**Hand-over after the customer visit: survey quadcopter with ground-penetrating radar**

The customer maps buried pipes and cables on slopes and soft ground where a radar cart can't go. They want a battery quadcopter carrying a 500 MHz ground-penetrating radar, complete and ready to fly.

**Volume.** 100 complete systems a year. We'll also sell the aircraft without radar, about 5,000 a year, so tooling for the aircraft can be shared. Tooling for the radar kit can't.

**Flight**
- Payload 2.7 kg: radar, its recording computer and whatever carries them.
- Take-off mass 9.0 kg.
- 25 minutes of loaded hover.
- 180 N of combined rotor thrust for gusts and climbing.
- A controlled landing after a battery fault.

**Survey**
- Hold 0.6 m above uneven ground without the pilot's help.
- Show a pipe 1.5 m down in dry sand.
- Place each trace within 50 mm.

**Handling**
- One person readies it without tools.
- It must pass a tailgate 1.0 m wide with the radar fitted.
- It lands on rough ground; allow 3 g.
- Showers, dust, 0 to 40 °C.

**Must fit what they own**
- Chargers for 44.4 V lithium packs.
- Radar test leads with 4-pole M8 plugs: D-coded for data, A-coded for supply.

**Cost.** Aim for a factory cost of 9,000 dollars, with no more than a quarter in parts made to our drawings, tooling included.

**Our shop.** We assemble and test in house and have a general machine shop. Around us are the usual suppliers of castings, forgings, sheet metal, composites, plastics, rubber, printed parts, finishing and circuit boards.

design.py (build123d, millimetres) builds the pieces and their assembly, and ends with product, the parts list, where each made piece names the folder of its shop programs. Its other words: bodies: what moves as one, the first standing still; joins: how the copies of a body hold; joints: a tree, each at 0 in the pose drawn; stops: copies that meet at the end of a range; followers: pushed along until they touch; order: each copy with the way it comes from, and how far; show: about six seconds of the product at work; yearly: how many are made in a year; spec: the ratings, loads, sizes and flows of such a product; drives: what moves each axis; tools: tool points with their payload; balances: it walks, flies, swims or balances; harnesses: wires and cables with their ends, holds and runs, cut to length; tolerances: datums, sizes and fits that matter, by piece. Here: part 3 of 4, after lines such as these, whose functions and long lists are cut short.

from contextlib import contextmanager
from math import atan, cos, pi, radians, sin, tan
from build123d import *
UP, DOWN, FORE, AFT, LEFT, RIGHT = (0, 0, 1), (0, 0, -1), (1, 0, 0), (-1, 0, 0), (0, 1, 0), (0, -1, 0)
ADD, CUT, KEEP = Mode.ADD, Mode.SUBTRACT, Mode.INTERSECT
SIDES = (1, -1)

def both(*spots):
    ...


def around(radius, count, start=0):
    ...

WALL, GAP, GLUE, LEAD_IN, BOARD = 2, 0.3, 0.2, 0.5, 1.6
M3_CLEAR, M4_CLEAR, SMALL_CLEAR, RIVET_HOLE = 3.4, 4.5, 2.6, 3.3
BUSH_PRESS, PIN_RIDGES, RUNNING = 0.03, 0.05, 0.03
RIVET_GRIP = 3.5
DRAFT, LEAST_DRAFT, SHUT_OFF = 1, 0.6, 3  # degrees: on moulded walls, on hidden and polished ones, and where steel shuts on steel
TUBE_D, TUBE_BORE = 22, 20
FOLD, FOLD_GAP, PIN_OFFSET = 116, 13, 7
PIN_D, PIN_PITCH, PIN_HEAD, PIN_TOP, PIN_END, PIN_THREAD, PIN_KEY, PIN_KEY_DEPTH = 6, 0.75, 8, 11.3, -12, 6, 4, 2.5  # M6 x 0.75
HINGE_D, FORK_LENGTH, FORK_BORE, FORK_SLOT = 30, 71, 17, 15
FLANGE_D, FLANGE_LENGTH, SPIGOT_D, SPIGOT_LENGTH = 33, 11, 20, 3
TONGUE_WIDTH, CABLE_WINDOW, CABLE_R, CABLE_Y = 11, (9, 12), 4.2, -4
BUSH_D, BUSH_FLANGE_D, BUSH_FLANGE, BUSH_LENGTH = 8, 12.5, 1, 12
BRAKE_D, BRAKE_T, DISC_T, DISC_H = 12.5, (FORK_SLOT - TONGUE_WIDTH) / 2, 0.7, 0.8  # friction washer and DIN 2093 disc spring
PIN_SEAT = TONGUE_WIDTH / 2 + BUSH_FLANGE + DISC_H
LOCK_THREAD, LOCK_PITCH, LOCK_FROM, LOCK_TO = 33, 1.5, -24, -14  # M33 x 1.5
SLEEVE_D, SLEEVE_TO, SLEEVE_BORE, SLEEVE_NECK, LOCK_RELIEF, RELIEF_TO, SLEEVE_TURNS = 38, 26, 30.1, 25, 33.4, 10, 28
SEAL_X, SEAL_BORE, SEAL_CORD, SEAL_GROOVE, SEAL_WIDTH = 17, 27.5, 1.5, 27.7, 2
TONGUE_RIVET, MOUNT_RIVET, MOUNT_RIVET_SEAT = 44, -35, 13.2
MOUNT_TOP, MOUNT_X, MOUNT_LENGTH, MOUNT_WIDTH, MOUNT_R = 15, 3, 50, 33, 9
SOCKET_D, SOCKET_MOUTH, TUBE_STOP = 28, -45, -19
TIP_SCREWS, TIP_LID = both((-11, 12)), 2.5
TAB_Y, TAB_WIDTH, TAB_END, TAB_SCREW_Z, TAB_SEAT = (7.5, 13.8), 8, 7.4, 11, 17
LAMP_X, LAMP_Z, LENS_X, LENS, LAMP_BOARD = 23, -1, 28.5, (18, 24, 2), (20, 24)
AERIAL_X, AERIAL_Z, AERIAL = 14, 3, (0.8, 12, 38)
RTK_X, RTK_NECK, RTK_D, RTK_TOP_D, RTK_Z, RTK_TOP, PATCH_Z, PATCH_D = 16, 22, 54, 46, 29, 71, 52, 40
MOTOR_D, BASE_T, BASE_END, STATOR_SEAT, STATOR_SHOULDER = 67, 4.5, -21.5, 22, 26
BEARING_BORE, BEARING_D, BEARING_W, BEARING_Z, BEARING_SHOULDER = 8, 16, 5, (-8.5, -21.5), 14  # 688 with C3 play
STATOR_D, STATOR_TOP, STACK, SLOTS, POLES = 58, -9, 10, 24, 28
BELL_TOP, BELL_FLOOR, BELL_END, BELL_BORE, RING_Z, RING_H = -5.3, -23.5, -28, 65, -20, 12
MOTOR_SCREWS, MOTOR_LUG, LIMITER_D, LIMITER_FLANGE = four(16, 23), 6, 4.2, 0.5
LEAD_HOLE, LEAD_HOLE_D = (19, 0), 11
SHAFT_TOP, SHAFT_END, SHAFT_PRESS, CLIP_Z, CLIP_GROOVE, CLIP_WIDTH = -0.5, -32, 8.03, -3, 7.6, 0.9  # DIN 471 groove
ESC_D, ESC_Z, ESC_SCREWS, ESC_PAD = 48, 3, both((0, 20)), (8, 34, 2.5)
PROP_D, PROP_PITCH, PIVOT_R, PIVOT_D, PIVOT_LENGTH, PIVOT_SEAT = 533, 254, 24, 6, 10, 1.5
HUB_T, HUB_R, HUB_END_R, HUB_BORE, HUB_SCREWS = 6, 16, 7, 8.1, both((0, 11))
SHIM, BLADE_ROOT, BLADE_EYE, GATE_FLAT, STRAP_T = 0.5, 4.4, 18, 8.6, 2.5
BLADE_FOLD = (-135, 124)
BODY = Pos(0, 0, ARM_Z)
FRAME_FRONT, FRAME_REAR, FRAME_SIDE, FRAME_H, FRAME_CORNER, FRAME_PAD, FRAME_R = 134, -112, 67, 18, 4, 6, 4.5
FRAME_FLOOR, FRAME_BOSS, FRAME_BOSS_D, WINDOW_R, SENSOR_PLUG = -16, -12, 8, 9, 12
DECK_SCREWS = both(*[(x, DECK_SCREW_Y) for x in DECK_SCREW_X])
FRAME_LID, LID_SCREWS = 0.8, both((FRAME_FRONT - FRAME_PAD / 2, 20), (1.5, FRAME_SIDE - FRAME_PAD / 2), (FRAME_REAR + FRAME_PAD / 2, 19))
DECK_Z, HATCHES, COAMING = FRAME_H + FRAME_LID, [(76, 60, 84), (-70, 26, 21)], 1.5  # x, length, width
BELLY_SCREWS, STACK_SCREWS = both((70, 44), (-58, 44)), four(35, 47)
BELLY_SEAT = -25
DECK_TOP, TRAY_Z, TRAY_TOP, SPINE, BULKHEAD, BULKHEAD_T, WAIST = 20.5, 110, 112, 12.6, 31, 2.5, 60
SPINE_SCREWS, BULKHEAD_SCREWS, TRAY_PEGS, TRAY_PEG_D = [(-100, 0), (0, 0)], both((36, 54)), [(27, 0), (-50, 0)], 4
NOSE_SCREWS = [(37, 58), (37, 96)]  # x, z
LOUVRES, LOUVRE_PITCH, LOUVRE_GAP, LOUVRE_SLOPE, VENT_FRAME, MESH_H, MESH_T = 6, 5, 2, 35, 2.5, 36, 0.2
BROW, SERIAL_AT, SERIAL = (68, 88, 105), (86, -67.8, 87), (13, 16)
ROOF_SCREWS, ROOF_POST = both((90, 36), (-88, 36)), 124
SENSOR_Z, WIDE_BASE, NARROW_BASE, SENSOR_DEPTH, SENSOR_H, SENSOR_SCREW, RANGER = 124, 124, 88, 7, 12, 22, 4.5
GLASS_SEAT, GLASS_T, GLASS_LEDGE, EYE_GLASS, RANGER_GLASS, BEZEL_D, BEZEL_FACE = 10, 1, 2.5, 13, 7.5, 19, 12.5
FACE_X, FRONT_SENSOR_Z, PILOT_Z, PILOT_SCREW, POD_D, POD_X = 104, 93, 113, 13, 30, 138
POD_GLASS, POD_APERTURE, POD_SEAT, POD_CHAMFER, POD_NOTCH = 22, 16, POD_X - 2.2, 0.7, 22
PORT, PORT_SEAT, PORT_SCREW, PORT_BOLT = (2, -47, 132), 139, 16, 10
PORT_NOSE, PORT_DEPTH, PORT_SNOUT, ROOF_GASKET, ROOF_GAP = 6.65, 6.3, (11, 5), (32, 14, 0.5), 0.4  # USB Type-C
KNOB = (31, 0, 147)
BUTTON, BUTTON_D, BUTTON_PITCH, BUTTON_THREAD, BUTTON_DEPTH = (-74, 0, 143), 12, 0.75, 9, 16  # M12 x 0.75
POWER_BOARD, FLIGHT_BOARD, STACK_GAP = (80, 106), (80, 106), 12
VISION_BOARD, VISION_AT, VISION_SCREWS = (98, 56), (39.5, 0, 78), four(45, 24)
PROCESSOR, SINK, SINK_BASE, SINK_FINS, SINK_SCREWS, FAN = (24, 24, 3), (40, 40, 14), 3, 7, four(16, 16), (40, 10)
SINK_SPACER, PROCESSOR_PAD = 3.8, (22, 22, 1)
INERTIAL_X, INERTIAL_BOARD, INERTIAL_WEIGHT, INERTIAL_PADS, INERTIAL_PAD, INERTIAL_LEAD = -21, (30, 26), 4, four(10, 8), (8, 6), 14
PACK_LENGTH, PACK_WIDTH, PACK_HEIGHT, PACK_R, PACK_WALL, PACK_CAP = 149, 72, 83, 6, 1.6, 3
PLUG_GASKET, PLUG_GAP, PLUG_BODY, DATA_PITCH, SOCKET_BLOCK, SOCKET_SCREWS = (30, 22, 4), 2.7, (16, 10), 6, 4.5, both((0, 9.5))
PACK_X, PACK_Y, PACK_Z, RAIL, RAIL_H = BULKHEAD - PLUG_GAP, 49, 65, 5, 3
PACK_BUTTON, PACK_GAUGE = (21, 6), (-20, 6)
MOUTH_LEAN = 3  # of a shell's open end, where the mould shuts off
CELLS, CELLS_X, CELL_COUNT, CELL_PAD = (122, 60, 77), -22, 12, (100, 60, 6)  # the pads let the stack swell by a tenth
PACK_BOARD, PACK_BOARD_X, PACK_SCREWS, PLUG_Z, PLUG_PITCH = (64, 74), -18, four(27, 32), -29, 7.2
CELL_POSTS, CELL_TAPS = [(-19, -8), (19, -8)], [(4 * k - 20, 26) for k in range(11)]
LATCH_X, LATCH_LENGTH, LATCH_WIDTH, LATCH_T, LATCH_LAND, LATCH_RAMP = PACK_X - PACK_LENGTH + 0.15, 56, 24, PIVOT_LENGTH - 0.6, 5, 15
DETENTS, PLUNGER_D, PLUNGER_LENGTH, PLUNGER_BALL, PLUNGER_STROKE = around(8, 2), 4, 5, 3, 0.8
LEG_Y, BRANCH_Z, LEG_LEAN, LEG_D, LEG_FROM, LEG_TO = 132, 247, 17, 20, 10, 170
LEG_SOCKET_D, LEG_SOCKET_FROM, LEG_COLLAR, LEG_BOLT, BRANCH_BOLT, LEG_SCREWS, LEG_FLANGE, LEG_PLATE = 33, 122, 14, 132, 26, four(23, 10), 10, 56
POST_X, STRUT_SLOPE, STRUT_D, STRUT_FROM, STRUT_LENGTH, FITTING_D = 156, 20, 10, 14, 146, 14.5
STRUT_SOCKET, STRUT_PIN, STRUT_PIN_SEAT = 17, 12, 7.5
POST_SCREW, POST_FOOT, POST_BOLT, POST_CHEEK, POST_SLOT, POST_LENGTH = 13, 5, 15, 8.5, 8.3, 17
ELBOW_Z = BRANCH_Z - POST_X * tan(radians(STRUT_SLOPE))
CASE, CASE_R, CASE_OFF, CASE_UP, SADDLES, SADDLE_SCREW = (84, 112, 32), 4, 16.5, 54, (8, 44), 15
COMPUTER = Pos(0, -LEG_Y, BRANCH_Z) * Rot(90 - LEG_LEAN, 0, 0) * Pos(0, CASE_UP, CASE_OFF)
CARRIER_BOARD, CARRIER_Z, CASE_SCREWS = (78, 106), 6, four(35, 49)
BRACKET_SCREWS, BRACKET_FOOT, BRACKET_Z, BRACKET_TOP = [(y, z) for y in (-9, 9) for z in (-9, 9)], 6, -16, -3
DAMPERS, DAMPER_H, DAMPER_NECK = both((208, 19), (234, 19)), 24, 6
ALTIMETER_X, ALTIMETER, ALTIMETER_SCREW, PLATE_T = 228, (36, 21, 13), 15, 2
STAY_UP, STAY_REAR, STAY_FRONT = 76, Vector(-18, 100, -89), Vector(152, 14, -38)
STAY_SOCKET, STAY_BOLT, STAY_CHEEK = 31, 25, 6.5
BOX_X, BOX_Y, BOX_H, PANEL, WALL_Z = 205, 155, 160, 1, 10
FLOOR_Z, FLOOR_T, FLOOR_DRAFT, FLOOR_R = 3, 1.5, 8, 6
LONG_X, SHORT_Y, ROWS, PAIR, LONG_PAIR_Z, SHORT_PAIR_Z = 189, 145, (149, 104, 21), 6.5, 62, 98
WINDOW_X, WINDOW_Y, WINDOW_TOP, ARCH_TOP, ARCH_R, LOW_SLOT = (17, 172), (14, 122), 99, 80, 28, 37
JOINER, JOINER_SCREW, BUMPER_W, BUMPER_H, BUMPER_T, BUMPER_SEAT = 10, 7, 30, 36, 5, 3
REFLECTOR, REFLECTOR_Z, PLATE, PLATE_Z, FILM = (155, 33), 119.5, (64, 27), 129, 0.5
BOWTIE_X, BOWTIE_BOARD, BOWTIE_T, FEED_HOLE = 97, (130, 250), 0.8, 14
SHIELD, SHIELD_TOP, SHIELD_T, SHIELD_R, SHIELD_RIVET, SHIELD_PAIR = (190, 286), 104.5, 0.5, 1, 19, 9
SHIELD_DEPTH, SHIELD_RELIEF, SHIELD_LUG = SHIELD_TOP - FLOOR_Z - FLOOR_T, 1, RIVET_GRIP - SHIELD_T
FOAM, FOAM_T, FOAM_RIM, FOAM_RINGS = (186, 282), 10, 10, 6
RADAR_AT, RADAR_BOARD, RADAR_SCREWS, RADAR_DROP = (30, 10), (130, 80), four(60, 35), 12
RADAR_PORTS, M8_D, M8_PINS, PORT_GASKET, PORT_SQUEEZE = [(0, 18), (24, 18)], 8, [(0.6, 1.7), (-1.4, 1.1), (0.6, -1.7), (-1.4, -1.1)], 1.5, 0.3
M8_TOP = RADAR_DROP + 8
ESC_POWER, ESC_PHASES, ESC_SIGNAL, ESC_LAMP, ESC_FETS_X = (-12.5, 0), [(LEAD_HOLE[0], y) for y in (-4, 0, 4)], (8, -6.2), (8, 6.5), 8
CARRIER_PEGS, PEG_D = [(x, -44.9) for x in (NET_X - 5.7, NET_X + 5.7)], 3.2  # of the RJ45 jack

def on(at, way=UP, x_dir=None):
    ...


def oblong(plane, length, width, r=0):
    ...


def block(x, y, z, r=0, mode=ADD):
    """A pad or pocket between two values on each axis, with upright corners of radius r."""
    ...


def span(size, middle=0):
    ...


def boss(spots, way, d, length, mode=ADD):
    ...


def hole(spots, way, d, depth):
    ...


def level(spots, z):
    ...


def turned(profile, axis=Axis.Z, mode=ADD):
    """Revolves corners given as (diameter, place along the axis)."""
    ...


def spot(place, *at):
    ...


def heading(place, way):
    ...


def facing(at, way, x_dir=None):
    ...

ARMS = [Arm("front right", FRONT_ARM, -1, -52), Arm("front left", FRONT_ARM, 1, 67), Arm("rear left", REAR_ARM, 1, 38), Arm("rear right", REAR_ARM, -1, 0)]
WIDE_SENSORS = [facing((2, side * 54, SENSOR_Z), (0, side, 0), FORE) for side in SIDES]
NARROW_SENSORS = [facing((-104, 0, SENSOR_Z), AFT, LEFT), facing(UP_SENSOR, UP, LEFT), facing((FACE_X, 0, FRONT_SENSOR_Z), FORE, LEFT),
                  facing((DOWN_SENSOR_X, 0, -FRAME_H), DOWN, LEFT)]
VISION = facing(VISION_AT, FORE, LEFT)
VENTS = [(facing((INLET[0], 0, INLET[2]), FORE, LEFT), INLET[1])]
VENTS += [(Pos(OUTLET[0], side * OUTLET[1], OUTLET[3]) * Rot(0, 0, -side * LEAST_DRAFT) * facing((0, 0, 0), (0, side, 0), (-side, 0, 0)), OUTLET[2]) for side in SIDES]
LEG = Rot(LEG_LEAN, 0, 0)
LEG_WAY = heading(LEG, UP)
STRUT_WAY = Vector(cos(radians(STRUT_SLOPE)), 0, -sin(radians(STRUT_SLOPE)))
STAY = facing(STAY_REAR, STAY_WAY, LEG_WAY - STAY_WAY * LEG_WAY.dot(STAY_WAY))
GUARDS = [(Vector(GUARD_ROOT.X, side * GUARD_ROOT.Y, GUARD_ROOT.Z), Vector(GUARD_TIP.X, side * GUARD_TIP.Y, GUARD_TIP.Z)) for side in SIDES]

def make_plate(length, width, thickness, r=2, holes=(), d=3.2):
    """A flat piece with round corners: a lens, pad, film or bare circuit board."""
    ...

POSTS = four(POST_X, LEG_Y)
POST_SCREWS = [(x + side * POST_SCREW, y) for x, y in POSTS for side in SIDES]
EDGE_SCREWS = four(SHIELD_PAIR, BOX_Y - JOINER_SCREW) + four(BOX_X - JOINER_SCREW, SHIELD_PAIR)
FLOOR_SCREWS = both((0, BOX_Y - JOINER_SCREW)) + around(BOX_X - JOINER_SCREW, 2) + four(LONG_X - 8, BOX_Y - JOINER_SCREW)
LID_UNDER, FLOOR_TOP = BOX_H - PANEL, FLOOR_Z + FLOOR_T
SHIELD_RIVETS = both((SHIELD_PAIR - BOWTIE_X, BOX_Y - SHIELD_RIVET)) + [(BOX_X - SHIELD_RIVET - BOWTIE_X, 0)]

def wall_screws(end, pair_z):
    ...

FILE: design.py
def make_power_board():
    return make_plate(*POWER_BOARD, BOARD, 3, STACK_SCREWS)


def make_flight_board():
    return make_plate(*FLIGHT_BOARD, BOARD, 3, STACK_SCREWS)


def make_inertial_board():
    return make_plate(*INERTIAL_BOARD, BOARD)


def make_vision_board():
    return make_plate(*VISION_BOARD, BOARD, 3, VISION_SCREWS + SINK_SCREWS)


def make_battery_board():
    with BuildPart() as part:
        add(make_plate(*PACK_BOARD, BOARD, 3, PACK_SCREWS, 2.7))
        hole(level(CELL_POSTS + [(x, PLUG_Z) for x in span(PLUG_PITCH)], 0), UP, 3.2, BOARD)
        hole(level(CELL_TAPS + [(0, z) for z in span(DATA_PITCH, PLUG_Z)], 0), UP, 1.2, BOARD)
    return part.part


def make_carrier_board():
    return make_plate(*CARRIER_BOARD, BOARD, 3, CASE_SCREWS + CARRIER_PEGS, PEG_D)


def make_radar_board():
    with BuildPart() as part:
        add(make_plate(*RADAR_BOARD, BOARD, 3, RADAR_SCREWS))
        hole([(x + u, y + v, 0) for x, y in RADAR_PORTS for u, v in M8_PINS], UP, 1, BOARD)
    return part.part


def make_bowtie_board():
    return make_plate(*BOWTIE_BOARD, BOWTIE_T, 3)


# Bought parts
def make_ring(d, bore, length):
    with BuildPart() as part:
        turned([(bore, 0), (d, 0), (d, length), (bore, length)])
    return part.part


def make_screw(shank, head, key=0, cross=0):
    """Shank and head as (diameter, height) from the tip upward, with a hexagon socket or a cross recess."""
    top = head[-1][1]
    with BuildPart() as part:
        turned([(0, shank[0][1]), *shank, *head, (0, top)])
        if key or cross:
            with BuildSketch(Plane.XY.offset(top)):
                if key:
                    RegularPolygon(key / 2, 6, major_radius=False)
                else:
                    Rectangle(cross, cross / 4)
                    Rectangle(cross / 4, cross)
            extrude(amount=-0.55 * top, mode=CUT)
    return part.part


def machine_shank(d, length):
    return [(0.76 * d, -length), (d, 0.12 * d - length), (d, 0)]


def make_cap_screw(d, length):
    head, key = {2.5: (4.5, 2), 3: (5.5, 2.5), 4: (7, 3)}[d]
    return make_screw(machine_shank(d, length), [(head, 0), (head, 0.9 * d), (head - 0.5, d)], key)


def make_button_screw(length):
    return make_screw(machine_shank(3, length), [(5.7, 0), (5.7, 0.25), (5.2, 0.66), (2.6, 1.65)], 2)

def make_tapping_screw(d, length):
    return make_screw([(0.2 * d, -length), (d, 0.8 * d - length), (d, 0)], [(1.9 * d, 0), (1.9 * d, 0.48 * d), (1.25 * d, 0.83 * d)], cross=d)


def make_shoulder_screw():
    return make_screw([(3.2, -PIVOT_LENGTH - 4.5), (4, -PIVOT_LENGTH - 4), (4, -PIVOT_LENGTH), (PIVOT_D - RUNNING, -PIVOT_LENGTH), (PIVOT_D - RUNNING, 0)], [(10, 0), (10, 2.5), (9, 3)], 3)


def make_thumb_screw():
    return make_screw(machine_shank(3, 6), [(6, 0), (6, 5), (12, 5), (12, 7), (11, 7.5)])


def make_nut(d, flats, body, collar=0):
    with BuildPart() as part:
        with BuildSketch():
            RegularPolygon(flats / 2, 6, major_radius=False)
        extrude(amount=body)
        if collar:
            turned([(0, body), (0.95 * flats, body), (0.8 * flats, body + collar), (0, body + collar)])
        hole((0, 0, 0), UP, d, body + collar)
    return part.part


def make_turned(profile):
    with BuildPart() as part:
        turned(profile)
    return part.part


def make_blind_rivet():
    grip = RIVET_GRIP
    return make_turned([(1.8, -grip - 3), (3.2, -grip - 3), (4.6, -grip - 1), (4.6, -grip), (3.2, -grip), (3.2, 0), (6.4, 0), (6, 0.5), (1.8, 1)])


def make_plunger_case():
    bore, outside = PLUNGER_BALL + 0.06, PLUNGER_D + PIN_RIDGES
    return make_turned([(0, -PLUNGER_LENGTH), (PLUNGER_D - 0.6, -PLUNGER_LENGTH), (outside, 0.5 - PLUNGER_LENGTH), (outside, 0), (bore, 0),
                        (bore, -PLUNGER_BALL - 0.1), (0, -PLUNGER_BALL - 0.1)])


def make_plunger_ball():
    with BuildPart() as part:
        with Locations((0, 0, PLUNGER_STROKE - PLUNGER_BALL / 2)):
            Sphere(PLUNGER_BALL / 2)
    return part.part


def make_power_button():
    return make_turned([(0, -BUTTON_DEPTH), (10, -BUTTON_DEPTH), (10, -BUTTON_THREAD), (BUTTON_D, -BUTTON_THREAD), (BUTTON_D, 0), (14, 0), (14, 0.8), (13, 1.3),
                        (9.6, 1.3), (9.6, 0.6), (9, 0.6), (9, 1.3), (0, 1.3)])


def make_sleeve_ring():
    with BuildPart() as part:
        Torus((SEAL_BORE + SEAL_CORD) / 2, SEAL_CORD / 2)
    return part.part


def make_disc_spring():
    return make_turned([(BRAKE_D, 0), (BRAKE_D, DISC_T), (PIN_D + 0.2, DISC_H), (PIN_D + 0.2, DISC_H - DISC_T)])


def make_top_hat(bore, d, flange_d, flange, length):
    return make_turned([(bore, 0), (d, 0), (d, length - flange), (flange_d, length - flange), (flange_d, length), (bore, length)])


def make_pack_button():
    with BuildPart() as part:
        block(span(6), span(6), (0, 3.5), 0.5)
        turned([(0, 3.5), (3.4, 3.5), (3.4, 11), (6, 11), (6, -PACK_BOARD_X - BOARD), (0, -PACK_BOARD_X - BOARD)])
    return part.part


def make_radar_socket():
    shoulder = RADAR_DROP - PANEL - PORT_GASKET + PORT_SQUEEZE
    with BuildPart() as part:
        turned([(0, 0), (12, 0), (12, shoulder), (M8_D, shoulder), (M8_D, M8_TOP), (5.5, M8_TOP), (5.5, M8_TOP - 6), (0, M8_TOP - 6)])
        boss(level(M8_PINS, -2.5), UP, 0.8, M8_TOP + 1)
    return part.part


def make_lead_grommet():
    bore, end = LEAD_HOLE_D - 1.4, -BASE_T - 0.5
    return make_turned([(bore, end), (LEAD_HOLE_D - 0.1, end), (LEAD_HOLE_D - 0.1, 0), (LEAD_HOLE_D + 2, 0), (LEAD_HOLE_D + 2, 0.6), (bore, 0.6)])


def make_bush():
    bore, end = PIN_D + 0.04, BUSH_FLANGE - BUSH_LENGTH
    return make_turned([(bore, end), (BUSH_D + BUSH_PRESS, end), (BUSH_D + BUSH_PRESS, 0), (BUSH_FLANGE_D, 0), (BUSH_FLANGE_D, BUSH_FLANGE), (bore, BUSH_FLANGE)])


def make_arm_grommet():
    return make_turned([(6, -2), (FORK_BORE, -2), (FORK_BORE, 0), (19, 0), (19, 1.5), (9, 3), (6, 3)])


def make_feed_grommet():
    return make_turned([(2, -1.5), (18, -1.5), (18, 0), (FEED_HOLE, 0), (FEED_HOLE, SHIELD_T), (18, SHIELD_T), (18, 2), (2, 2)])


def make_damper():
    half = [(15, 3), (10, 8), (11, DAMPER_H / 2), (DAMPER_NECK, DAMPER_H / 2), (DAMPER_NECK, DAMPER_H / 2 + PLATE_T), (8.5, DAMPER_H / 2 + PLATE_T), (5, DAMPER_H / 2 + 4.5), (3, DAMPER_H / 2 + 4.5)]
    return make_turned([(d, -z) for d, z in half[::-1]] + half)


def make_pillar():
    with BuildPart() as part:
        with BuildSketch():
            RegularPolygon(2.75, 6, major_radius=False)
        extrude(amount=STACK_GAP)
        boss((0, 0, 0), DOWN, 3, 6)
        hole((0, 0, STACK_GAP), DOWN, 3, 8)
    return part.part


def make_clip():
    with BuildPart() as part:
        turned([(CLIP_GROOVE, 0), (10.6, 0), (10.6, 0.8), (CLIP_GROOVE, 0.8)])
        block((0, 7), span(1.5), (0, 0.8), mode=CUT)
    return part.part


def make_arm_tube(arm):
    """In the hinge's frame. Its two rivet holes set the rotor's axis against the lean of the fold."""
    tip = arm.hinge.inverse() * arm.tip
    with BuildPart() as part:
        turned([(TUBE_BORE, SLEEVE_TO), (TUBE_D, SLEEVE_TO), (TUBE_D, arm.reach + TUBE_STOP), (TUBE_BORE, arm.reach + TUBE_STOP)], Axis.X)
        hole((TONGUE_RIVET, 0, 0), LEFT, RIVET_HOLE, TUBE_D)
        hole(spot(tip, MOUNT_RIVET, 0, 0), heading(tip, UP), RIVET_HOLE, TUBE_D)
    return part.part


def make_strut_tube():
    with BuildPart() as part:
        add(make_ring(STRUT_D, STRUT_D - 2, STRUT_LENGTH))
        hole([(-STRUT_D, 0, z) for z in (STRUT_PIN, STRUT_LENGTH - STRUT_PIN)], FORE, 3, 2 * STRUT_D)
    return part.part


def make_leg_tube():
    with BuildPart() as part:
        turned([(LEG_D - 2, LEG_FROM), (LEG_D, LEG_FROM), (LEG_D, LEG_TO), (LEG_D - 2, LEG_TO)])
        hole([(-LEG_D, 0, z) for z in (BRANCH_BOLT, LEG_BOLT)], FORE, 4.2, 2 * LEG_D)
    return part.part


def make_stay_tube():
    with BuildPart() as part:
        add(make_ring(STRUT_D, STRUT_D - 2, (STAY_FRONT - STAY_REAR).length))
        hole((-STRUT_D, 0, STAY_BOLT), FORE, 3.1, 2 * STRUT_D)
    return part.part


def make_stator():
    with BuildPart() as part:
        with BuildSketch(Plane.XY.offset(STATOR_TOP)):
            Circle(STATOR_D / 2)
            Circle(STATOR_SEAT / 2, mode=CUT)
            with PolarLocations(24, SLOTS, 180 / SLOTS):
                Rectangle(12, 0.9, mode=CUT)
        extrude(amount=-STACK)
        with BuildSketch(Plane.XY.offset(STATOR_TOP + 2)):
            with PolarLocations(23, SLOTS):
                Rectangle(9, 3.6)
        extrude(amount=-STACK - 4)
    return part.part


def make_magnet_ring():
    with BuildPart() as part:
        with BuildSketch(Plane.XY.offset(RING_Z)):
            Circle((BELL_BORE - 0.06) / 2)
            Circle(31.2, mode=CUT)
            with PolarLocations(30.4, POLES):
                Rectangle(2, 5.4)
        extrude(amount=RING_H)
    return part.part


def make_vision_module(base):
    with BuildPart() as part:
        block(span(base + 12), span(SENSOR_H), (0, SENSOR_DEPTH), 3)
        boss([(x, 0, SENSOR_DEPTH) for x in span(base)], UP, 10, 1.5)
        boss([(x, 0, SENSOR_DEPTH) for x in span(2 * RANGER)], UP, 7, 1.5)
        hole(level(around(SENSOR_SCREW, 2), 0), UP, SMALL_CLEAR, SENSOR_DEPTH)
        hole(level(around(SENSOR_SCREW, 2), 4.5), UP, 5, SENSOR_DEPTH)
    return part.part


def make_pilot_camera():
    with BuildPart() as part:
        block(span(2 * PILOT_SCREW + 6), span(8), (0, 1.5), 2)
        block(span(19), span(19), (0, 14), 2)
        boss((0, 0, 14), UP, 14, 11)
        hole(level(around(PILOT_SCREW, 2), 0), UP, SMALL_CLEAR, 2)
    return part.part


def make_fan():
    with BuildPart() as part:
        block(span(FAN[0]), span(FAN[0]), (0, FAN[1]), 3)
        turned([(18, 0), (37, 0), (37, FAN[1]), (18, FAN[1])], mode=CUT)
        with PolarLocations(13.5, 7), Locations((0, 0, FAN[1] / 2)):
            Box(11, 8, 0.8, rotation=(40, 0, 0))
        hole(level(SINK_SCREWS, 0), UP, M3_CLEAR, FAN[1])
    return part.part


def make_cell_stack():
    length, width, height = CELLS
    with BuildPart() as part:
        extrude(oblong(Plane.YZ.offset(CELLS_X - length), width - 2, height - 3), length)
        for k in range(CELL_COUNT):
            extrude(oblong(on((CELLS_X - length, (k + 0.5) * width / CELL_COUNT - width / 2, 0), FORE, LEFT), width / CELL_COUNT - 0.2, height, 2), length)
        boss([(CELLS_X, y, z) for y, z in CELL_POSTS], FORE, 3, 7)
        boss([(CELLS_X, y, z) for y, z in CELL_TAPS], FORE, 1, 7)
    return part.part


def make_battery_plug():
    height = -PACK_BOARD_X - BOARD
    with BuildPart() as part:
        block(span(PLUG_BODY[0]), span(PLUG_BODY[1]), (0, height), 1.5)
        for spots, tail, bore, mouth in ((around(PLUG_PITCH / 2, 2), 3, 3.6, 6.2), (both((0, DATA_PITCH / 2)), 1, 1.25, 2.6)):
            boss(level(spots, 0), DOWN, tail, 3)
            for x, y in spots:
                turned([(0, 0), (mouth, 0), (bore, 2), (bore, 10), (0, 10)], Axis((x, y, height), DOWN), CUT)
    return part.part


def make_battery_socket():
    """The pointed power pins find the plug's funnels first, and shift the socket on its rubber bushes."""
    plug = BULKHEAD_T + SOCKET_BLOCK + PLUG_GAP
    with BuildPart() as part:
        block(span(PLUG_BODY[0]), span(27), (0, 2), 2)
        block(span(PLUG_BODY[0]), span(PLUG_BODY[1]), (2, 6), 1.5)
        for spots, d, length in ((around(PLUG_PITCH / 2, 2), 3.55, plug + 9), (both((0, DATA_PITCH / 2)), 1.2, plug + 6)):
            for x, y in spots:
                turned([(0, 0), (d, 0), (d, length - d / 2), (0.4 * d, length), (0, length)], Axis((x, y, 0), DOWN))
        hole(level(SOCKET_SCREWS, 0), UP, 5, 2)
    return part.part


def make_port_socket():
    height = PORT_SEAT - WALL - PORT[2]
    with BuildPart() as part:
        block(span(2 * PORT_SCREW + 7), span(10), (0, height), 2)
        block(span(PORT_SNOUT[0]), span(PORT_SNOUT[1]), (height, height + WALL), 2)
        block(span(8.6), span(2.8), (height + WALL - PORT_DEPTH, height + WALL), 1, CUT)
        hole(level(around(PORT_BOLT, 2), 0), UP, 3, height)
        hole(level(around(PORT_SCREW, 2), 0), UP, SMALL_CLEAR, height)
        hole(level(around(PORT_SCREW, 2), 2), UP, 5, height)
    return part.part


def make_port_plug():
    with BuildPart() as part:
        block(span(46), (-16, 8), (0, 13), 4)
        chamfer(part.faces().sort_by(Axis.Z)[-1].edges(), 2)
        block(span(8.3), span(2.5), (-PORT_NOSE, 0), 1)
        turned([(0, 15), (11, 15), (7, 24), (0, 24)], Axis((16, 0, 6.5), RIGHT))
        hole(level(around(PORT_BOLT, 2), 0), UP, M3_CLEAR, 13)
        hole(level(around(PORT_BOLT, 2), 10), UP, 6.2, 3)
    return part.part


def make_altimeter():
    with BuildPart() as part:
        block(span(ALTIMETER[0]), span(ALTIMETER[1]), (0, ALTIMETER[2]), 3)
        boss(level(around(5, 2), 0), DOWN, 9, 3)
        hole(level(around(ALTIMETER_SCREW, 2), 0), UP, 3, 8)
    return part.part


def make_rtk_antenna():
    with BuildPart() as part:
        boss((0, 0, 0), UP, PATCH_D, 1.5)
        block(span(28), span(28), (1.5, 7), 4)
        block(span(22), span(22), (7, 11), 3)
    return part.part


# The copies, in the order in which they are fitted
PLACES, BODIES, JOINS, STEPS = {}, {"airframe": []}, [], [[]]
JOINTS, STOPS, FOLLOWERS, DRIVES, SENSORS = [], [], [], [], []

# To fold: park the rotors, close the blades, unscrew the sleeves, swing the rear arms in, then the front arms
PARKED = {f"{arm.name} rotor": arm.parked for arm in ARMS}
RELEASED = {f"{arm.name} {name}": value for arm in ARMS for name, value in (("blade 1", 90), ("blade 2", -90), ("sleeve", 360 * SLEEVE_TURNS))}
REAR_FOLDED, FRONT_FOLDED = ({f"{arm.name} fold": FOLD for arm in ARMS if arm.front == front} for front in (False, True))


def copy_of(piece, place, body):
    PLACES.setdefault(piece, []).append(place)
    BODIES.setdefault(body, []).append(name := f"{piece}-{len(PLACES[piece])}")
    return name


def step(names, way, travel, **more):
    STEPS[-1].append({"put": names, **({"from": tuple(way), "travel": travel, **more} if STEPS[-1] else {})})


def put(piece, place, come=UP, travel=60, body="airframe", more=None, **joins):
    """Fits one copy, or several side by side. They come from a direction of their own frame; joins name how and to what."""
    places = place if isinstance(place, list) else [place]
    names = [copy_of(piece, at, body) for at in places]
    step(names, heading(places[0], come), travel, **(more or {}))
    JOINS.extend([name, other, how] for how, others in joins.items() for other in (others if isinstance(others, list) else [others]) for name in names)
    return names if isinstance(place, list) else names[0]


def screws(piece, frame, spots, way=UP, body="airframe", travel=25, **joins):
    return put(piece, [frame * facing(at, way) for at in spots], UP, travel, body, **joins)


@contextmanager
def group(name, way, travel):
    STEPS.append([])
    yield
    steps = STEPS.pop()
    STEPS[-1].append({"group": name, "steps": steps})
    step([f"@{name}"], way, travel)


def joint(name, kind, base, moves, place, axis, **more):
    JOINTS.append({"name": name, "type": kind, "on": base, "moves": moves, "at": tuple(place.position), "axis": tuple(heading(place, axis)), **more})


def fit_sensor(piece, place, screw="Screw 2.2x9.5"):
    SENSORS.append((put(piece, BODY * place, travel=40), BODY * place))
    screws(screw, BODY * place, level(around(SENSOR_SCREW, 2), 4.5))


def glaze(cover, places, base):
    for place in places:
        for piece, pitch in (("Sensor glass", base), ("Ranger glass", 2 * RANGER)):
            put(piece, [BODY * place * Pos(x, 0, GLASS_SEAT) for x in span(pitch)], UP, 30, glue=cover)


def fit_motor(arm):
    link, rotor, at = f"{arm.name} arm", f"{arm.name} rotor", arm.drive
    with group(f"{arm.name} drive", heading(at, DOWN), 40):
        base = put("Motor base", at, body=link)
        for z, come in zip(BEARING_Z, (UP, DOWN)):
            rings = [copy_of("Bearing outer ring", at * Pos(0, 0, z), link), copy_of("Bearing inner ring", at * Pos(0, 0, z), rotor)]
            step(rings, heading(at, come), 20)
            JOINS.append([rings[0], base, "press"])
        arm.stator = put("Motor stator", at, DOWN, 30, link, glue=base)
        with group(f"{arm.name} bell", heading(at, DOWN), 40):
            bell = put("Motor bell", arm.rotor, body=rotor)
            ring = put("Magnet ring", arm.rotor, UP, 30, rotor, glue=bell)
            shaft = put("Motor shaft", arm.rotor, DOWN, 40, rotor, press=bell)
        # Anaerobic retaining compound for 175 C cures while the washer preloads the pair, and keeps the inner rings from creeping; no pressing force passes the balls
        JOINS.extend([name, shaft, "glue"] for name in BODIES[rotor] if name.startswith("Bearing"))
        put("Preload washer", arm.rotor * Pos(0, 0, BEARING_Z[0] + BEARING_W), UP, 15, rotor)
        put("Circlip", arm.rotor * Pos(0, 0, CLIP_Z + 0.1), UP, 15, rotor, snap=shaft)
        put("Gap pad", at * Pos(ESC_FETS_X, 0, 0), body=link, glue=base)
        put("Lead grommet", at * Pos(*LEAD_HOLE), body=link, glue=base)
        put("Spacer", [at * Pos(x, y, 0) for x, y in ESC_SCREWS], body=link)
        arm.controller = put("Speed controller", at * Pos(0, 0, ESC_Z), body=link)
        screws("Button screw M3x10", at, level(ESC_SCREWS, ESC_Z + BOARD), body=link)
    screws("Screw M3x10", at, level(MOTOR_SCREWS, MOTOR_LUG), body=link, travel=40)
    joint(rotor, "hinge", link, rotor, at, UP)
    DRIVES.append({"joint": rotor, "by": [arm.stator, ring], "rated": 0.8, "peak": 1.4, "speed": 4500 * 6, "brake": False})


def fit_arm(arm):
    link, sleeve, pin = f"{arm.name} arm", f"{arm.name} sleeve", arm.hinge * Pos(0, PIN_OFFSET, 0)
    brake = put("Friction washer", pin * Pos(0, 0, -FORK_SLOT / 2), FORE, 25, glue=arm.fork)
    with group(f"{arm.name} tongue", heading(arm.hinge, FORE), 40):
        tongue = put("Hinge tongue", arm.hinge, body=link)
        put("Hinge bush", pin * Pos(0, 0, TONGUE_WIDTH / 2), UP, 25, link, press=tongue)
        ring = put("Sleeve ring", arm.hinge * facing((SEAL_X, 0, 0), FORE), UP, 50, link, snap=tongue)  # stretched into its groove
    put("Disc spring", pin * Pos(0, 0, PIN_SEAT - DISC_H), LEFT, 20)
    put("Hinge pin", pin, UP, 30)
    lock = put("Lock sleeve", arm.hinge, FORE, 90, sleeve)
    tube = put(f"{arm.name.capitalize()} arm tube", arm.hinge, FORE, 40, link, glue=tongue)
    screws("Blind rivet", arm.hinge, [(TONGUE_RIVET, TUBE_D / 2, 0)], LEFT, link, stake=tongue)
    arm.mount = put("Motor mount", arm.tip, FORE, 40, link, glue=tube)
    screws("Blind rivet", arm.tip, [(MOUNT_RIVET, 0, MOUNT_RIVET_SEAT)], UP, link, stake=tube)
    screws("Compression limiter", arm.motor, level(MOTOR_SCREWS, 0), UP, link, 40, press=arm.mount)
    arm.tip_grommet = put("Arm grommet", arm.tip * facing((TUBE_STOP + 2, 0, 0), FORE), body=link, glue=arm.mount)
    STEPS[-1][-1] = {"put": [arm.tip_grommet], "path": [tuple(heading(arm.tip, FORE) * 14), (0, 0, -60)]}
    fit_motor(arm)
    arm.lens = put("Lamp lens", arm.tip * facing((LENS_X, 0, LAMP_Z), FORE, LEFT), UP, 15, link, glue=arm.mount)
    arm.lamp = put("Lamp board", arm.tip * facing((LAMP_X, 0, LAMP_Z), FORE, LEFT), LEFT, 40, link, glue=arm.mount)
    arm.aerial = put("Radio aerial", arm.tip * facing((AERIAL_X - AERIAL[0] / 2, 0, AERIAL_Z + AERIAL[2] / 2), FORE, LEFT), LEFT, 30, link, glue=arm.mount)
    cover = put("Aerial fin" if arm.front else "RTK neck", arm.tip, UP, 40, link)
    screws("Screw 2.2x9.5", arm.tip, level(TIP_SCREWS, MOUNT_TOP + TIP_LID), body=link, travel=12)
    for side in SIDES:
        screws("Screw 2.2x9.5", arm.tip, [(AERIAL_X, side * TAB_SEAT, TAB_SCREW_Z)], (0, side, 0), link)
    if not arm.front:
        arm.patch = put("RTK antenna", arm.tip * Pos(RTK_X, 0, PATCH_Z), UP, 20, link, glue=cover)
        put("RTK cap", arm.tip * Pos(RTK_X, 0, RTK_Z), UP, 50, link, glue=cover)
    # The disc spring presses the knuckle on the friction washer with 600 N, so an unlocked arm stays where it is put, against about 1.3 N m
    joint(f"{arm.name} fold", "hinge", "airframe", link, pin, UP, range=[0, FOLD], after=PARKED | RELEASED | (REAR_FOLDED if arm.front else {}), holds_by=[brake, tongue])
    # The sleeve leaves the fork's thread after seven turns, slides the rest of the way and then folds with the arm: one joint
    joint(sleeve, "screw", link, sleeve, arm.hinge, FORE, pitch=LOCK_PITCH, range=[0, 360 * SLEEVE_TURNS], comes_out=True, holds_by=[ring, lock])
    STOPS.extend({"joint": f"{arm.name} fold", "at": end, "between": [tongue, arm.fork]} for end in (0, FOLD))
    STOPS.append({"joint": sleeve, "at": 0, "between": [lock, tongue]})


def fit_propeller(arm):
    """The blades are paired to 0.05 g, and each bell is balanced with its magnets."""
    rotor, at = f"{arm.name} rotor", arm.rotor * Pos(0, 0, BELL_END)
    pivots = [at * Rot(0, 0, turn) * Pos(PIVOT_R, 0, -HUB_T) for turn in (0, 180)]
    strap_z = -2 * SHIM - BLADE_ROOT - STRAP_T
    with group(f"{arm.name} propeller", heading(at, DOWN), 30):
        put("Propeller hub", at, body=rotor)
        shims = put("Blade washer", [pivot * Pos(0, 0, -SHIM) for pivot in pivots], DOWN, 20, rotor)
        for k, (pivot, shim) in enumerate(zip(pivots, shims), 1):
            name = f"{arm.name} blade {k}"
            blade = put("CCW blade" if arm.spin > 0 else "CW blade", pivot * Pos(0, 0, -SHIM - BLADE_ROOT / 2), DOWN, 30, name)
            joint(name, "hinge", rotor, name, pivot, UP, range=sorted(arm.spin * end for end in BLADE_FOLD), holds_by=[shim, blade])
        put("Blade washer", [pivot * Pos(0, 0, -2 * SHIM - BLADE_ROOT) for pivot in pivots], DOWN, 20, rotor)
        put("Hub strap", at * Pos(0, 0, strap_z - HUB_T), DOWN, 20, rotor)
        put("Wave washer", [pivot * Pos(0, 0, strap_z - 0.55) for pivot in pivots], DOWN, 20, rotor)
        put("Shoulder screw", [pivot * facing((0, 0, PIVOT_SEAT - PIVOT_LENGTH), DOWN) for pivot in pivots], UP, 25, rotor)
    screws("Screw M3x10", at, level(HUB_SCREWS, -HUB_T), DOWN, rotor)


def fit_leg(side):
    half = Rot(0, 0, 90 - 90 * side)
    at = half * Pos(0, LEG_Y, BRANCH_Z)
    with group("left leg" if side > 0 else "right leg", heading(at * LEG, DOWN), 60):
        branch = put("Leg branch", at)
        leg = put("Leg tube", at * LEG, glue=branch)
        for turn in (0, 180):
            strut = put("Strut tube", at * Rot(0, 0, turn) * facing(STRUT_WAY * STRUT_FROM, STRUT_WAY, LEFT), travel=30, glue=branch)
            put("Strut elbow", at * Rot(0, 0, turn) * Pos(POST_X, 0, ELBOW_Z - BRANCH_Z), STRUT_WAY, 30, glue=strut)
        pins = [STRUT_WAY * (STRUT_FROM + along) for along in (STRUT_PIN, STRUT_LENGTH - STRUT_PIN)]
        screws("Screw 2.9x16", at, [(hand * pin.X, STRUT_PIN_SEAT, pin.Z) for pin in pins for hand in SIDES], LEFT)
        screws("Screw M4x35", at * LEG, [(-side * LEG_COLLAR, 0, BRANCH_BOLT)], (-side, 0, 0), travel=45)
        screws("Lock nut M4", at * LEG, [(side * LEG_COLLAR, 0, BRANCH_BOLT)], (side, 0, 0), travel=15)
        if side > 0:
            put("Stay collar", BODY, LEG_WAY, 120, glue=leg)
    screws("Screw M4x35", at * LEG, [(-side * LEG_COLLAR, 0, LEG_BOLT)], (-side, 0, 0), travel=45)
    screws("Lock nut M4", at * LEG, [(side * LEG_COLLAR, 0, LEG_BOLT)], (side, 0, 0), travel=15)


def fit_battery(name, side):
    at = BODY * Pos(PACK_X, side * PACK_Y, PACK_Z)
    face = at * facing((PACK_BOARD_X, 0, 0), FORE, LEFT)
    pad_y = (CELLS[1] / 2 + PACK_WIDTH / 2 - PACK_WALL - CELL_PAD[2]) / 2
    with group(name, AFT, 150):
        board = put("Battery board", face, body=name)
        put("Battery plug", face * Pos(0, PLUG_Z, BOARD), UP, 20, name, solder=board)
        put("Pack button", face * Pos(*PACK_BUTTON, BOARD), UP, 20, name, solder=board)
        cap = put("Battery cap", at, FORE, 30, name)
        put("Sensor glass", at * facing((-GLASS_T, *PACK_GAUGE), FORE), UP, 10, name, glue=cap)
        screws("Screw 2.2x6.5", face, level(PACK_SCREWS, 0), DOWN, name)
        cells = put("Cell stack", at, AFT, 20, name, solder=board)
        halves = [at * Rot(90 + 90 * way * side, 0, 0) for way in SIDES]
        pads = [put("Cell pad", half * facing((CELLS_X - CELLS[0] / 2, pad_y, 0), LEFT, FORE), UP, 20, name, glue=cells) for half in halves]
        along_mouth = heading(Rot(0, 0, MOUTH_LEAN), LEFT)
        inner = put("Battery shell", halves[0], along_mouth, 50, name, glue=[cap, pads[0]])
        put("Battery shell", halves[1], along_mouth, 50, name, glue=[cap, pads[1], inner])
    joint(name, "slide", "airframe", name, at, AFT, range=[0, 150], comes_out=True, after={"battery latch": 90}, holds_by=["Battery latch-1", inner])
    STOPS.append({"joint": name, "at": 0, "between": [cap, f"Plug gasket-{SIDES.index(side) + 1}"]})


def fit_radar():
    floor, halves = put("Radar floor", Pos()), [Rot(0, 0, turn) for turn in (0, 180)]
    for half in halves:
        at = half * Pos(BOWTIE_X, 0, 0)
        put("Bow-tie board", at * Pos(0, 0, FLOOR_TOP), glue=floor)
        with group(f"shield {len(PLACES['Bow-tie board'])}", UP, 30):
            under = at * Pos(0, 0, SHIELD_TOP - SHIELD_T)
            shield = put("Antenna shield", under)
            put("Feed grommet", under, UP, 15, snap=shield)
            above = put("Absorber slab", under * Pos(0, 0, -FOAM_T), DOWN, 110, glue=shield)
            for layer in range(2, FOAM_RINGS + 2):
                above = put("Absorber ring", under * Pos(0, 0, -layer * FOAM_T), DOWN, 110, glue=above)
    for half in halves:
        put("Side joiner", half * Pos(0, BOX_Y, 0), UP, 110)
        put("End joiner", half * Pos(BOX_X, 0, 0) * Rot(0, 0, -90), UP, 110)
        put("Left corner joiner", half * Pos(BOX_X, BOX_Y, 0), UP, 110)
        put("Right corner joiner", half * Pos(BOX_X, -BOX_Y, 0), UP, 110)
    screws("Screw 2.9x9.5", Pos(), level(FLOOR_SCREWS, FLOOR_Z), DOWN)
    for k, half in enumerate(halves, 1):
        screws("Blind rivet", half * Pos(BOWTIE_X, 0, 0), level(SHIELD_RIVETS, SHIELD_TOP + SHIELD_LUG), travel=60, stake=f"Antenna shield-{k}")
    for half in halves:
        walls = [("Long wall", half * facing((0, PANEL - BOX_Y, 0), RIGHT, FORE), wall_screws(LONG_X, LONG_PAIR_Z)),
                 ("Short wall", half * facing((BOX_X - PANEL, 0, 0), FORE, LEFT), wall_screws(SHORT_Y, SHORT_PAIR_Z))]
        for piece, face, spots in walls:
            put(piece, face)
            screws("Screw 2.9x9.5", face, level([s for s in spots if s[1] > BUMPER_H], PANEL))
            put("Middle bumper", facing(spot(face, 0, 0, PANEL), UP, heading(face, AFT)), LEFT, 20)
            screws("Screw 2.9x13", face, [(0, ROWS[2], PANEL + BUMPER_SEAT)])
    for half in halves:
        for piece, hand in (("Left corner bumper", 1), ("Right corner bumper", -1)):
            put(piece, half * Pos(BOX_X, hand * BOX_Y, 0), DOWN, 45)
            screws("Screw 2.9x13", half, [(LONG_X, hand * (BOX_Y + BUMPER_SEAT), ROWS[2])], (0, hand, 0))
            screws("Screw 2.9x13", half, [(BOX_X + BUMPER_SEAT, hand * SHORT_Y, ROWS[2])], FORE)
    for piece, side in (("Red reflector", 1), ("White reflector", -1)):
        put(piece, facing((side * sum(WINDOW_X) / 2, -BOX_Y, REFLECTOR_Z), RIGHT, FORE), glue="Long wall-1")
    put("Rating plate", facing((BOX_X, 0, PLATE_Z), FORE, LEFT), glue="Short wall-1")
    with group("radar lid", UP, 40):
        lid, top = put("Radar lid", Pos(0, 0, LID_UNDER)), Pos(*RADAR_AT, BOX_H)
        screws("Lid standoff", top, level(RADAR_SCREWS, 0), DOWN, press=lid)
        with group("radar electronics", DOWN, 30):
            board = put("Radar board", top * Pos(0, 0, -RADAR_DROP - BOARD))
            for piece, (x, y) in zip(("Network socket", "Supply socket"), RADAR_PORTS):
                socket = put(piece, top * Pos(x, y, -RADAR_DROP), solder=board)
                put("Port gasket", top * Pos(x, y, -PANEL - PORT_GASKET), glue=socket)
        screws("Button screw M3x8", top, level(RADAR_SCREWS, -RADAR_DROP - BOARD), DOWN)
        screws("Socket nut", top, level(RADAR_PORTS, 0))
    screws("Screw 2.9x9.5", Pos(), level(EDGE_SCREWS, BOX_H))
    put("Lid post", [Pos(x, y, BOX_H) for x, y in POSTS])
    screws("Screw 2.9x16", Pos(), level(POST_SCREWS, BOX_H + POST_FOOT))


put("Core frame", BODY)
for arm in ARMS:
    arm.fork = put("Hinge fork", arm.hinge, FORE, 20)
    screws("Screw M3x10", BODY * arm.seat, [(-FRAME_CORNER, y, z) for y, z in arm.screws], AFT, travel=14)
    arm.root_grommet = put("Arm grommet", BODY * arm.seat * facing((-SPIGOT_LENGTH, 0, 0), AFT), travel=14, glue=arm.fork)
for turn in (0, 180):
    put("Leg socket", BODY * Rot(0, 0, turn), LEFT, 30)
    screws("Leg screw", BODY * Rot(0, 0, turn), [(x, FRAME_SIDE + LEG_FLANGE, z) for x, z in LEG_SCREWS], LEFT)
fit_sensor("Vision module", NARROW_SENSORS[3], "Screw M2.5x10")
FLIGHT_Z = FRAME_BOSS + BOARD + STACK_GAP
put("Power board", BODY * Pos(0, 0, FRAME_BOSS))
screws("Board pillar", BODY, level(STACK_SCREWS, FRAME_BOSS + BOARD), travel=40)
put("Flight board", BODY * Pos(0, 0, FLIGHT_Z))
screws("Button screw M3x8", BODY, level(STACK_SCREWS, FLIGHT_Z + BOARD))
for arm in ARMS:
    fit_arm(arm)

put("Frame lid", BODY * Pos(0, 0, FRAME_H))
screws("Button screw M3x6", BODY, level(LID_SCREWS, DECK_Z))
put("Battery bay", BODY)
screws("Button screw M3x8", BODY, level(DECK_SCREWS, DECK_TOP))

TRAY = put("Sensor tray", BODY)
screws("Screw 2.9x9.5", BODY, level(SPINE_SCREWS + BULKHEAD_SCREWS, TRAY_TOP))
CONTACTS = [BODY * facing((BULKHEAD + BULKHEAD_T + SOCKET_BLOCK, side * PACK_Y, PACK_Z + PLUG_Z), FORE, LEFT) for side in SIDES]
for contact in CONTACTS:
    put("Battery socket", contact, travel=30)
    screws("Float bush", contact, level(SOCKET_SCREWS, 0))
    SOCKETS_FITTED = screws("Screw 2.2x9.5", contact, level(SOCKET_SCREWS, 3))[-1]
    put("Plug gasket", contact * facing((0, 0, -BULKHEAD_T - SOCKET_BLOCK), DOWN, FORE), travel=160, glue="Battery bay-1")
with group("vision computer", FORE, 25):
    sink = BODY * VISION * Pos(0, 0, BOARD + SINK_SPACER)
    put("Vision board", BODY * VISION)
    put("Vision processor", BODY * VISION * Pos(0, 0, BOARD), solder="Vision board-1")
    put("Processor pad", BODY * VISION * Pos(0, 0, BOARD + PROCESSOR[2]), glue="Vision processor-1")
    put("Sink spacer", [BODY * VISION * Pos(x, y, BOARD) for x, y in SINK_SCREWS])
    put("Heat sink", sink)
    screws("Button screw M3x10", BODY * VISION, level(SINK_SCREWS, 0), DOWN)
    put("Fan", sink * Pos(0, 0, SINK[2]))
    screws("Screw M3x16", sink, level(SINK_SCREWS, SINK[2] + FAN[1]))
screws("Screw 2.9x9.5", BODY * VISION, level(VISION_SCREWS, BOARD))
for place in NARROW_SENSORS[:3]:
    fit_sensor("Vision module", place)
for place in WIDE_SENSORS:
    fit_sensor("Side vision module", place)
CAMERA = BODY * facing((FACE_X, 0, PILOT_Z), FORE, LEFT)
put("Pilot camera", CAMERA)
screws("Screw 2.2x6.5", CAMERA, level(around(PILOT_SCREW, 2), 1.5))
put("Port socket", BODY * Pos(PORT))
screws("Screw 2.2x6.5", BODY * Pos(PORT), level(around(PORT_SCREW, 2), 2))
# The inertial sensors and compasses ride on a brass weight and four soft pads, tuned to 26 Hz, 130 mm above the power board
INERTIAL = BODY * Pos(INERTIAL_X, 0, TRAY_TOP)
inertial_pads = put("Inertial pad", [INERTIAL * Pos(x, y) for x, y in INERTIAL_PADS], glue=TRAY)
put("Inertial weight", INERTIAL * Pos(0, 0, INERTIAL_PAD[1]), glue=inertial_pads)
put("Inertial board", INERTIAL * Pos(0, 0, INERTIAL_PAD[1] + INERTIAL_WEIGHT), glue="Inertial weight-1")

with group("nose", FORE, 110):
    put("Nose cover", BODY)
    glaze("Nose cover-1", NARROW_SENSORS[2:3], NARROW_BASE)
    for piece, (place, _) in zip(("Inlet mesh", "Outlet mesh", "Outlet mesh"), VENTS):
        put(piece, BODY * place * Pos(0, 0, -MESH_T), glue="Nose cover-1")
        STEPS[-1][-1] = {"put": STEPS[-1][-1]["put"], "path": [tuple(heading(place, DOWN) * 20), (-120, 0, 0)]}
    put("Serial plate", BODY * Pos(SERIAL_AT) * Rot(LEAST_DRAFT, 0, LEAST_DRAFT) * facing((0, 0, 0), RIGHT, FORE), glue="Nose cover-1")
for side in SIDES:
    screws("Cover screw", BODY, [(x, side * WAIST, z) for x, z in NOSE_SCREWS], (0, side, 0))
with group("roof", UP, 60):
    put("Top cover", BODY)
    put("Camera glass", BODY * facing((POD_SEAT, 0, PILOT_Z), FORE), glue="Top cover-1")
    glaze("Top cover-1", NARROW_SENSORS[:2], NARROW_BASE)
    glaze("Top cover-1", WIDE_SENSORS, WIDE_BASE)
    put("Insert M3", BODY * Pos(KNOB), press="Top cover-1")  # knurled and set hot
    put("Thumb screw", BODY * Pos(KNOB))
    put("Power button", BODY * Pos(BUTTON))
    screws("Button nut", BODY * Pos(BUTTON), [(0, 0, -WALL)], DOWN, travel=40)
screws("Cover screw", BODY, level(ROOF_SCREWS, ROOF_POST + WALL), travel=35)
PORT_PLUG = BODY * Pos(*PORT[:2], PORT_SEAT + ROOF_GAP)
put("Roof gasket", BODY * Pos(*PORT[:2], PORT_SEAT), glue="Top cover-1")
put("Port plug", PORT_PLUG)
screws("Screw M3x16", PORT_PLUG, level(around(PORT_BOLT, 2), 10))
with group("belly", DOWN, 60):
    put("Belly cover", BODY)
    glaze("Belly cover-1", NARROW_SENSORS[3:], NARROW_BASE)
screws("Screw M3x12", BODY, level(BELLY_SCREWS, BELLY_SEAT), DOWN)

put("Nose bracket", BODY, FORE)
screws("Screw M3x12", BODY, [(FRAME_FRONT + BRACKET_FOOT, y, z) for y, z in BRACKET_SCREWS], FORE)
HANGER = BODY * Pos(0, 0, BRACKET_Z - DAMPER_H - PLATE_T)
dampers = put("Damper", [BODY * Pos(x, y, BRACKET_Z - DAMPER_H / 2) for x, y in DAMPERS], DOWN, 20, snap="Nose bracket-1")
with group("altimeter", DOWN, 30):
    put("Altimeter plate", HANGER, snap=dampers)
    put("Altimeter", HANGER * Pos(ALTIMETER_X, 0, PLATE_T))
    screws("Button screw M3x8", HANGER * Pos(ALTIMETER_X, 0, 0), level(around(ALTIMETER_SCREW, 2), 0), DOWN)
for root, tip in GUARDS:
    rod = put("Guard rod", BODY * facing(root, tip - root), travel=16, glue="Nose bracket-1")
    put("Guard tip", BODY * facing(tip, tip - root), travel=12, glue=rod)
for side in SIDES:
    fit_leg(side)
put("Stay tube", BODY * STAY, DOWN, 210)
screws("Screw M3x18", BODY * STAY, [(-STAY_CHEEK, 0, STAY_BOLT)], AFT)
screws("Lock nut M3", BODY * STAY, [(STAY_CHEEK, 0, STAY_BOLT)], FORE, travel=12)

with group("computer", heading(COMPUTER, UP), 40):
    put("Computer case", COMPUTER, clamp="Leg tube-2")
    put("Carrier board", COMPUTER * Pos(0, 0, CARRIER_Z))
    put("Computer lid", COMPUTER)
    screws("Screw 2.9x16", COMPUTER, level(CASE_SCREWS, 0), DOWN)
for y in SADDLES:
    put("Saddle cap", COMPUTER * Pos(0, y, -CASE_OFF), DOWN, 25, clamp="Leg tube-2")
    screws("Screw 2.9x13", COMPUTER * Pos(0, y, -CASE_OFF), level(around(SADDLE_SCREW, 2), -4.5), DOWN)
with group("radar", DOWN, 40):
    fit_radar()
for side in SIDES:
    screws("Screw M4x25", Pos(), [(x, side * (LEG_Y + POST_CHEEK), BOX_H + POST_BOLT) for x in span(2 * POST_X)], (0, side, 0), travel=30)
    screws("Lock nut M4", Pos(), [(x, side * (LEG_Y - POST_CHEEK), BOX_H + POST_BOLT) for x in span(2 * POST_X)], (0, -side, 0))
for arm in ARMS:
    fit_propeller(arm)

LATCH = BODY * facing((LATCH_X, 0, PACK_Z), AFT, LEFT)
put("Insert M4", LATCH, press="Battery bay-1")  # knurled and set hot
for k, at in enumerate(DETENTS, 1):
    detent = f"latch detent {k}"
    case, ball = copy_of("Plunger case", LATCH * Pos(*at), "airframe"), copy_of("Plunger ball", LATCH * Pos(*at), detent)
    step([case, ball], AFT, 25)
    JOINS.append([case, "Battery bay-1", "press"])
    joint(detent, "slide", "airframe", detent, LATCH * Pos(*at), DOWN, range=[0, PLUNGER_STROKE + 0.1])
    FOLLOWERS.append({"joint": detent, "between": [ball, "Battery latch-1"], "toward": -1})
fit_battery("left battery", 1)
fit_battery("right battery", -1)
put("Battery latch", LATCH, body="battery latch")
put("Wave washer", LATCH * Pos(0, 0, LATCH_T + 0.05))
put("Shoulder screw", LATCH * Pos(0, 0, PIVOT_LENGTH))
joint("battery latch", "hinge", "airframe", "battery latch", LATCH, UP, holds_by=["Plunger ball-1", "Battery latch-1"])


# Wiring
# 44.4 V, 26 A in hover, 70 A for seconds: cells > 30 A time-lag fuse and protection in each pack > sockets > AWG12 > ideal diodes and main switch on the power board
#     > a 20 A fuse for each arm > AWG16 with an XT30 at each end > speed controllers, which measure their current and limit it to 17 A > motors.
#     Each motor gives 23 N at 3,200 rpm and 0.7 N m, and 45 N at 4,500 rpm, 1.4 N m and 17 A. Braking current returns to the packs round the ideal diodes.
# 12 V, made on each speed controller: its gate drivers and the arm's lamp
# 5 V, 3.5 A, made on the power board: vision board; through a fuse each, the flight board, the fan and the seven cameras
# 24 V, 1 A, made on the power board: fuse on the vision board > roof port > computer > radar; the computer makes the altimeter's 5 V
# The button in the roof works the main switch, and so cuts every rail; while armed, the flight controller holds that switch on.
# The speed controllers stay off until armed, and stop when their throttle signal ceases.
HARNESSES = []


def on_board(board, ref, **more):
    return {"board": board, "ref": ref, **more}


def on_unit(unit, by, frame, at, out, row=None, **more):
    return {"on": unit, "by": by, "at": spot(frame, *at), "out": heading(frame, out), **({"row": heading(frame, row)} if row else {}), **more}


def held(frame, at, along, **how):
    return {**how, "at": spot(frame, *at), "along": heading(frame, along)}


def led(frame, *points):
    return [spot(frame, *at) for at in points]


def pin_to_pin(a, b, size, *cores):
    return [[net, f"{a}.{pin}", f"{b}.{pin}", f"{size} {colour}", amps] for pin, (net, colour, amps) in enumerate(cores, 1)]


def jacketed(kind, d, *cores):
    return {"kind": kind, "d": d, "from": "a", "to": "b", "cores": [[net, str(pin), str(pin), colour, amps] for pin, (net, colour, amps) in enumerate(cores, 1)]}


def coax(a, b):
    return {"kind": "coax", "d": 1.13, "from": a, "to": b}


def harness(name, after, ends, runs, holds=None, **conductors):
    HARNESSES.append({"name": name, **({"after": after} if after else {}), "ends": ends, "holds": holds or {}, "runs": runs, **conductors})


def lead(name, after, a, b, way, holds=None, cover=None, **conductors):
    run = ["a", *way, "b"]
    harness(name, after, {"a": a, "b": b}, [{"via": run, "cover": cover} if cover else run], holds, **conductors)


NAVIGATION_CORES = [("NAV_OUT", "white", 0.01), ("NAV_IN", "yellow", 0.01), ("GND", "black", 0.01), ("VIDEO_DN", "grey", 0.01), ("VIDEO_DP", "green", 0.01), ("GND", "brown", 0.01)]
INERTIAL_CORES = [(net, colour, 0.01) for net, colour in zip("+3V3 GND SCK GND MOSI MISO IMU1 IMU2 SCL SDA".split(), "red black white brown yellow green blue violet grey orange".split())]
POWER, FLIGHT, VISUAL, CARRIER, RADAR = "Power board-1", "Flight board-1", "Vision board-1", "Carrier board-1", "Radar board-1"
for k, arm in enumerate(ARMS, 1):
    ends = {"power": on_board(POWER, f"J{k + 2}"), "flight": on_board(FLIGHT, f"J{k}"), "radio": on_board(FLIGHT, f"J{k + 10}", exit=(0, -arm.side, 0)),
            "supply": on_board(arm.controller, "J1", fitted_in_place=True), "throttle": on_board(arm.controller, "J2"),
            "aerial": on_unit(arm.aerial, "solder", arm.tip, (AERIAL_X - AERIAL[0] / 2, 0, AERIAL_Z + 7), AFT)}
    holds = {"root": held(BODY * arm.seat, (-SPIGOT_LENGTH, 0, 0), FORE, by=arm.root_grommet), "tip": held(arm.tip, (TUBE_STOP + 2, 0, 0), FORE, by=arm.tip_grommet)}
    power, flight, radio, through = (70, 80, 100, 375) if arm.front else (51, 65, 75, 335)
    runs = [["power", power, "root"], ["flight", flight, "root"], ["radio", radio, "root"], ["root", through, "tip"],
            ["tip", 35, *led(arm.tip, (0, 0, 7)), "supply"], ["tip", 28, "throttle"], ["tip", 33, "aerial"]]
    feeders = [coax("radio", "aerial")]
    if not arm.front:
        ends |= {"receiver": on_board(FLIGHT, f"J{k + 12}", exit=(0, -arm.side, 0)), "patch": on_unit(arm.patch, "solder", arm.tip, (RTK_X - 6, 0, PATCH_Z), DOWN)}
        runs += [["receiver", 85, "root"], ["tip", 75, *led(arm.tip, (2, 0, 5), (10, 0, 20)), "patch"]]
        feeders.append(coax("receiver", "patch"))
    harness(f"{arm.name} arm", arm.aerial, ends, runs, holds, cables=feeders,
            wires=[[f"ARM{k}>FEED", "power.2", "supply.2", "AWG16 silicone red", 12], ["GND", "power.1", "supply.1", "AWG16 silicone black", 12],
                   *pin_to_pin("flight", "throttle", "AWG28", (f"THR{k}>THR", "white", 0.01), (f"TLM{k}>TLM", "yellow", 0.01), ("GND", "black", 0.01))])
    lead(f"{arm.name} phases", arm.controller, on_unit(arm.stator, "lead", arm.drive, (*LEAD_HOLE, STATOR_TOP + 2), UP, LEFT, pitch=3),
         on_board(arm.controller, "J3", out=heading(arm.motor, DOWN)), [11], cover="sleeve",
         wires=pin_to_pin("a", "b", "AWG16 PTFE", ("U", "red", 12), ("V", "yellow", 12), ("W", "black", 12)))
    lead(f"{arm.name} lamp", arm.lens, on_board(arm.controller, "J4"), on_board(arm.lamp, "J1", out=heading(arm.tip, AFT)), [70],
         wires=pin_to_pin("a", "b", "AWG28", ("+12V", "red", 0.03), ("LAMP", "black", 0.03)))

for k, (side, contact) in enumerate(zip(SIDES, CONTACTS), 1):
    pins = {str(pin): spot(contact, x, y, 6) for pin, (x, y) in enumerate(around(PLUG_PITCH / 2, 2, 180) + both((0, DATA_PITCH / 2)), 1)}
    ends = {"a": on_unit(f"Battery socket-{k}", "solder", contact, (0, 0, 6), UP, pins=pins), "b": on_board(POWER, f"J{k}", keyed="by label"),
            "data": on_board(FLIGHT, f"J{k + 7}", keyed="by length and label")}
    harness(f"pack {k}", SOCKETS_FITTED, ends, [["a", 44, "fork"], ["fork", 37, "b"], ["fork", 47, "data"]], {"fork": held(BODY, (76, side * 30, 18), (0, -side, -2))},
            wires=[*pin_to_pin("a", "b", "AWG12 silicone", ("GND", "black", 26), (f"PACK{k}", "red", 26)),
                   [f"PACK{k}_DATA", "a.3", "data.1", "AWG28 white", 0.01], ["GND", "a.4", "data.2", "AWG28 brown", 0.01]])
lead("flight supply", FLIGHT, on_board(POWER, "J7", keyed="by label"), on_board(FLIGHT, "J5"), [31, *led(BODY, (-54, 0, -1))],
     wires=pin_to_pin("a", "b", "AWG28", ("FLIGHT>+5V", "red", 0.7), ("GND", "black", 0.7), ("PACK1_SENSE", "yellow", 0.01), ("PACK2_SENSE", "white", 0.01),
                      ("ARMED", "green", 0.01), ("BRAKE", "blue", 0.01)))
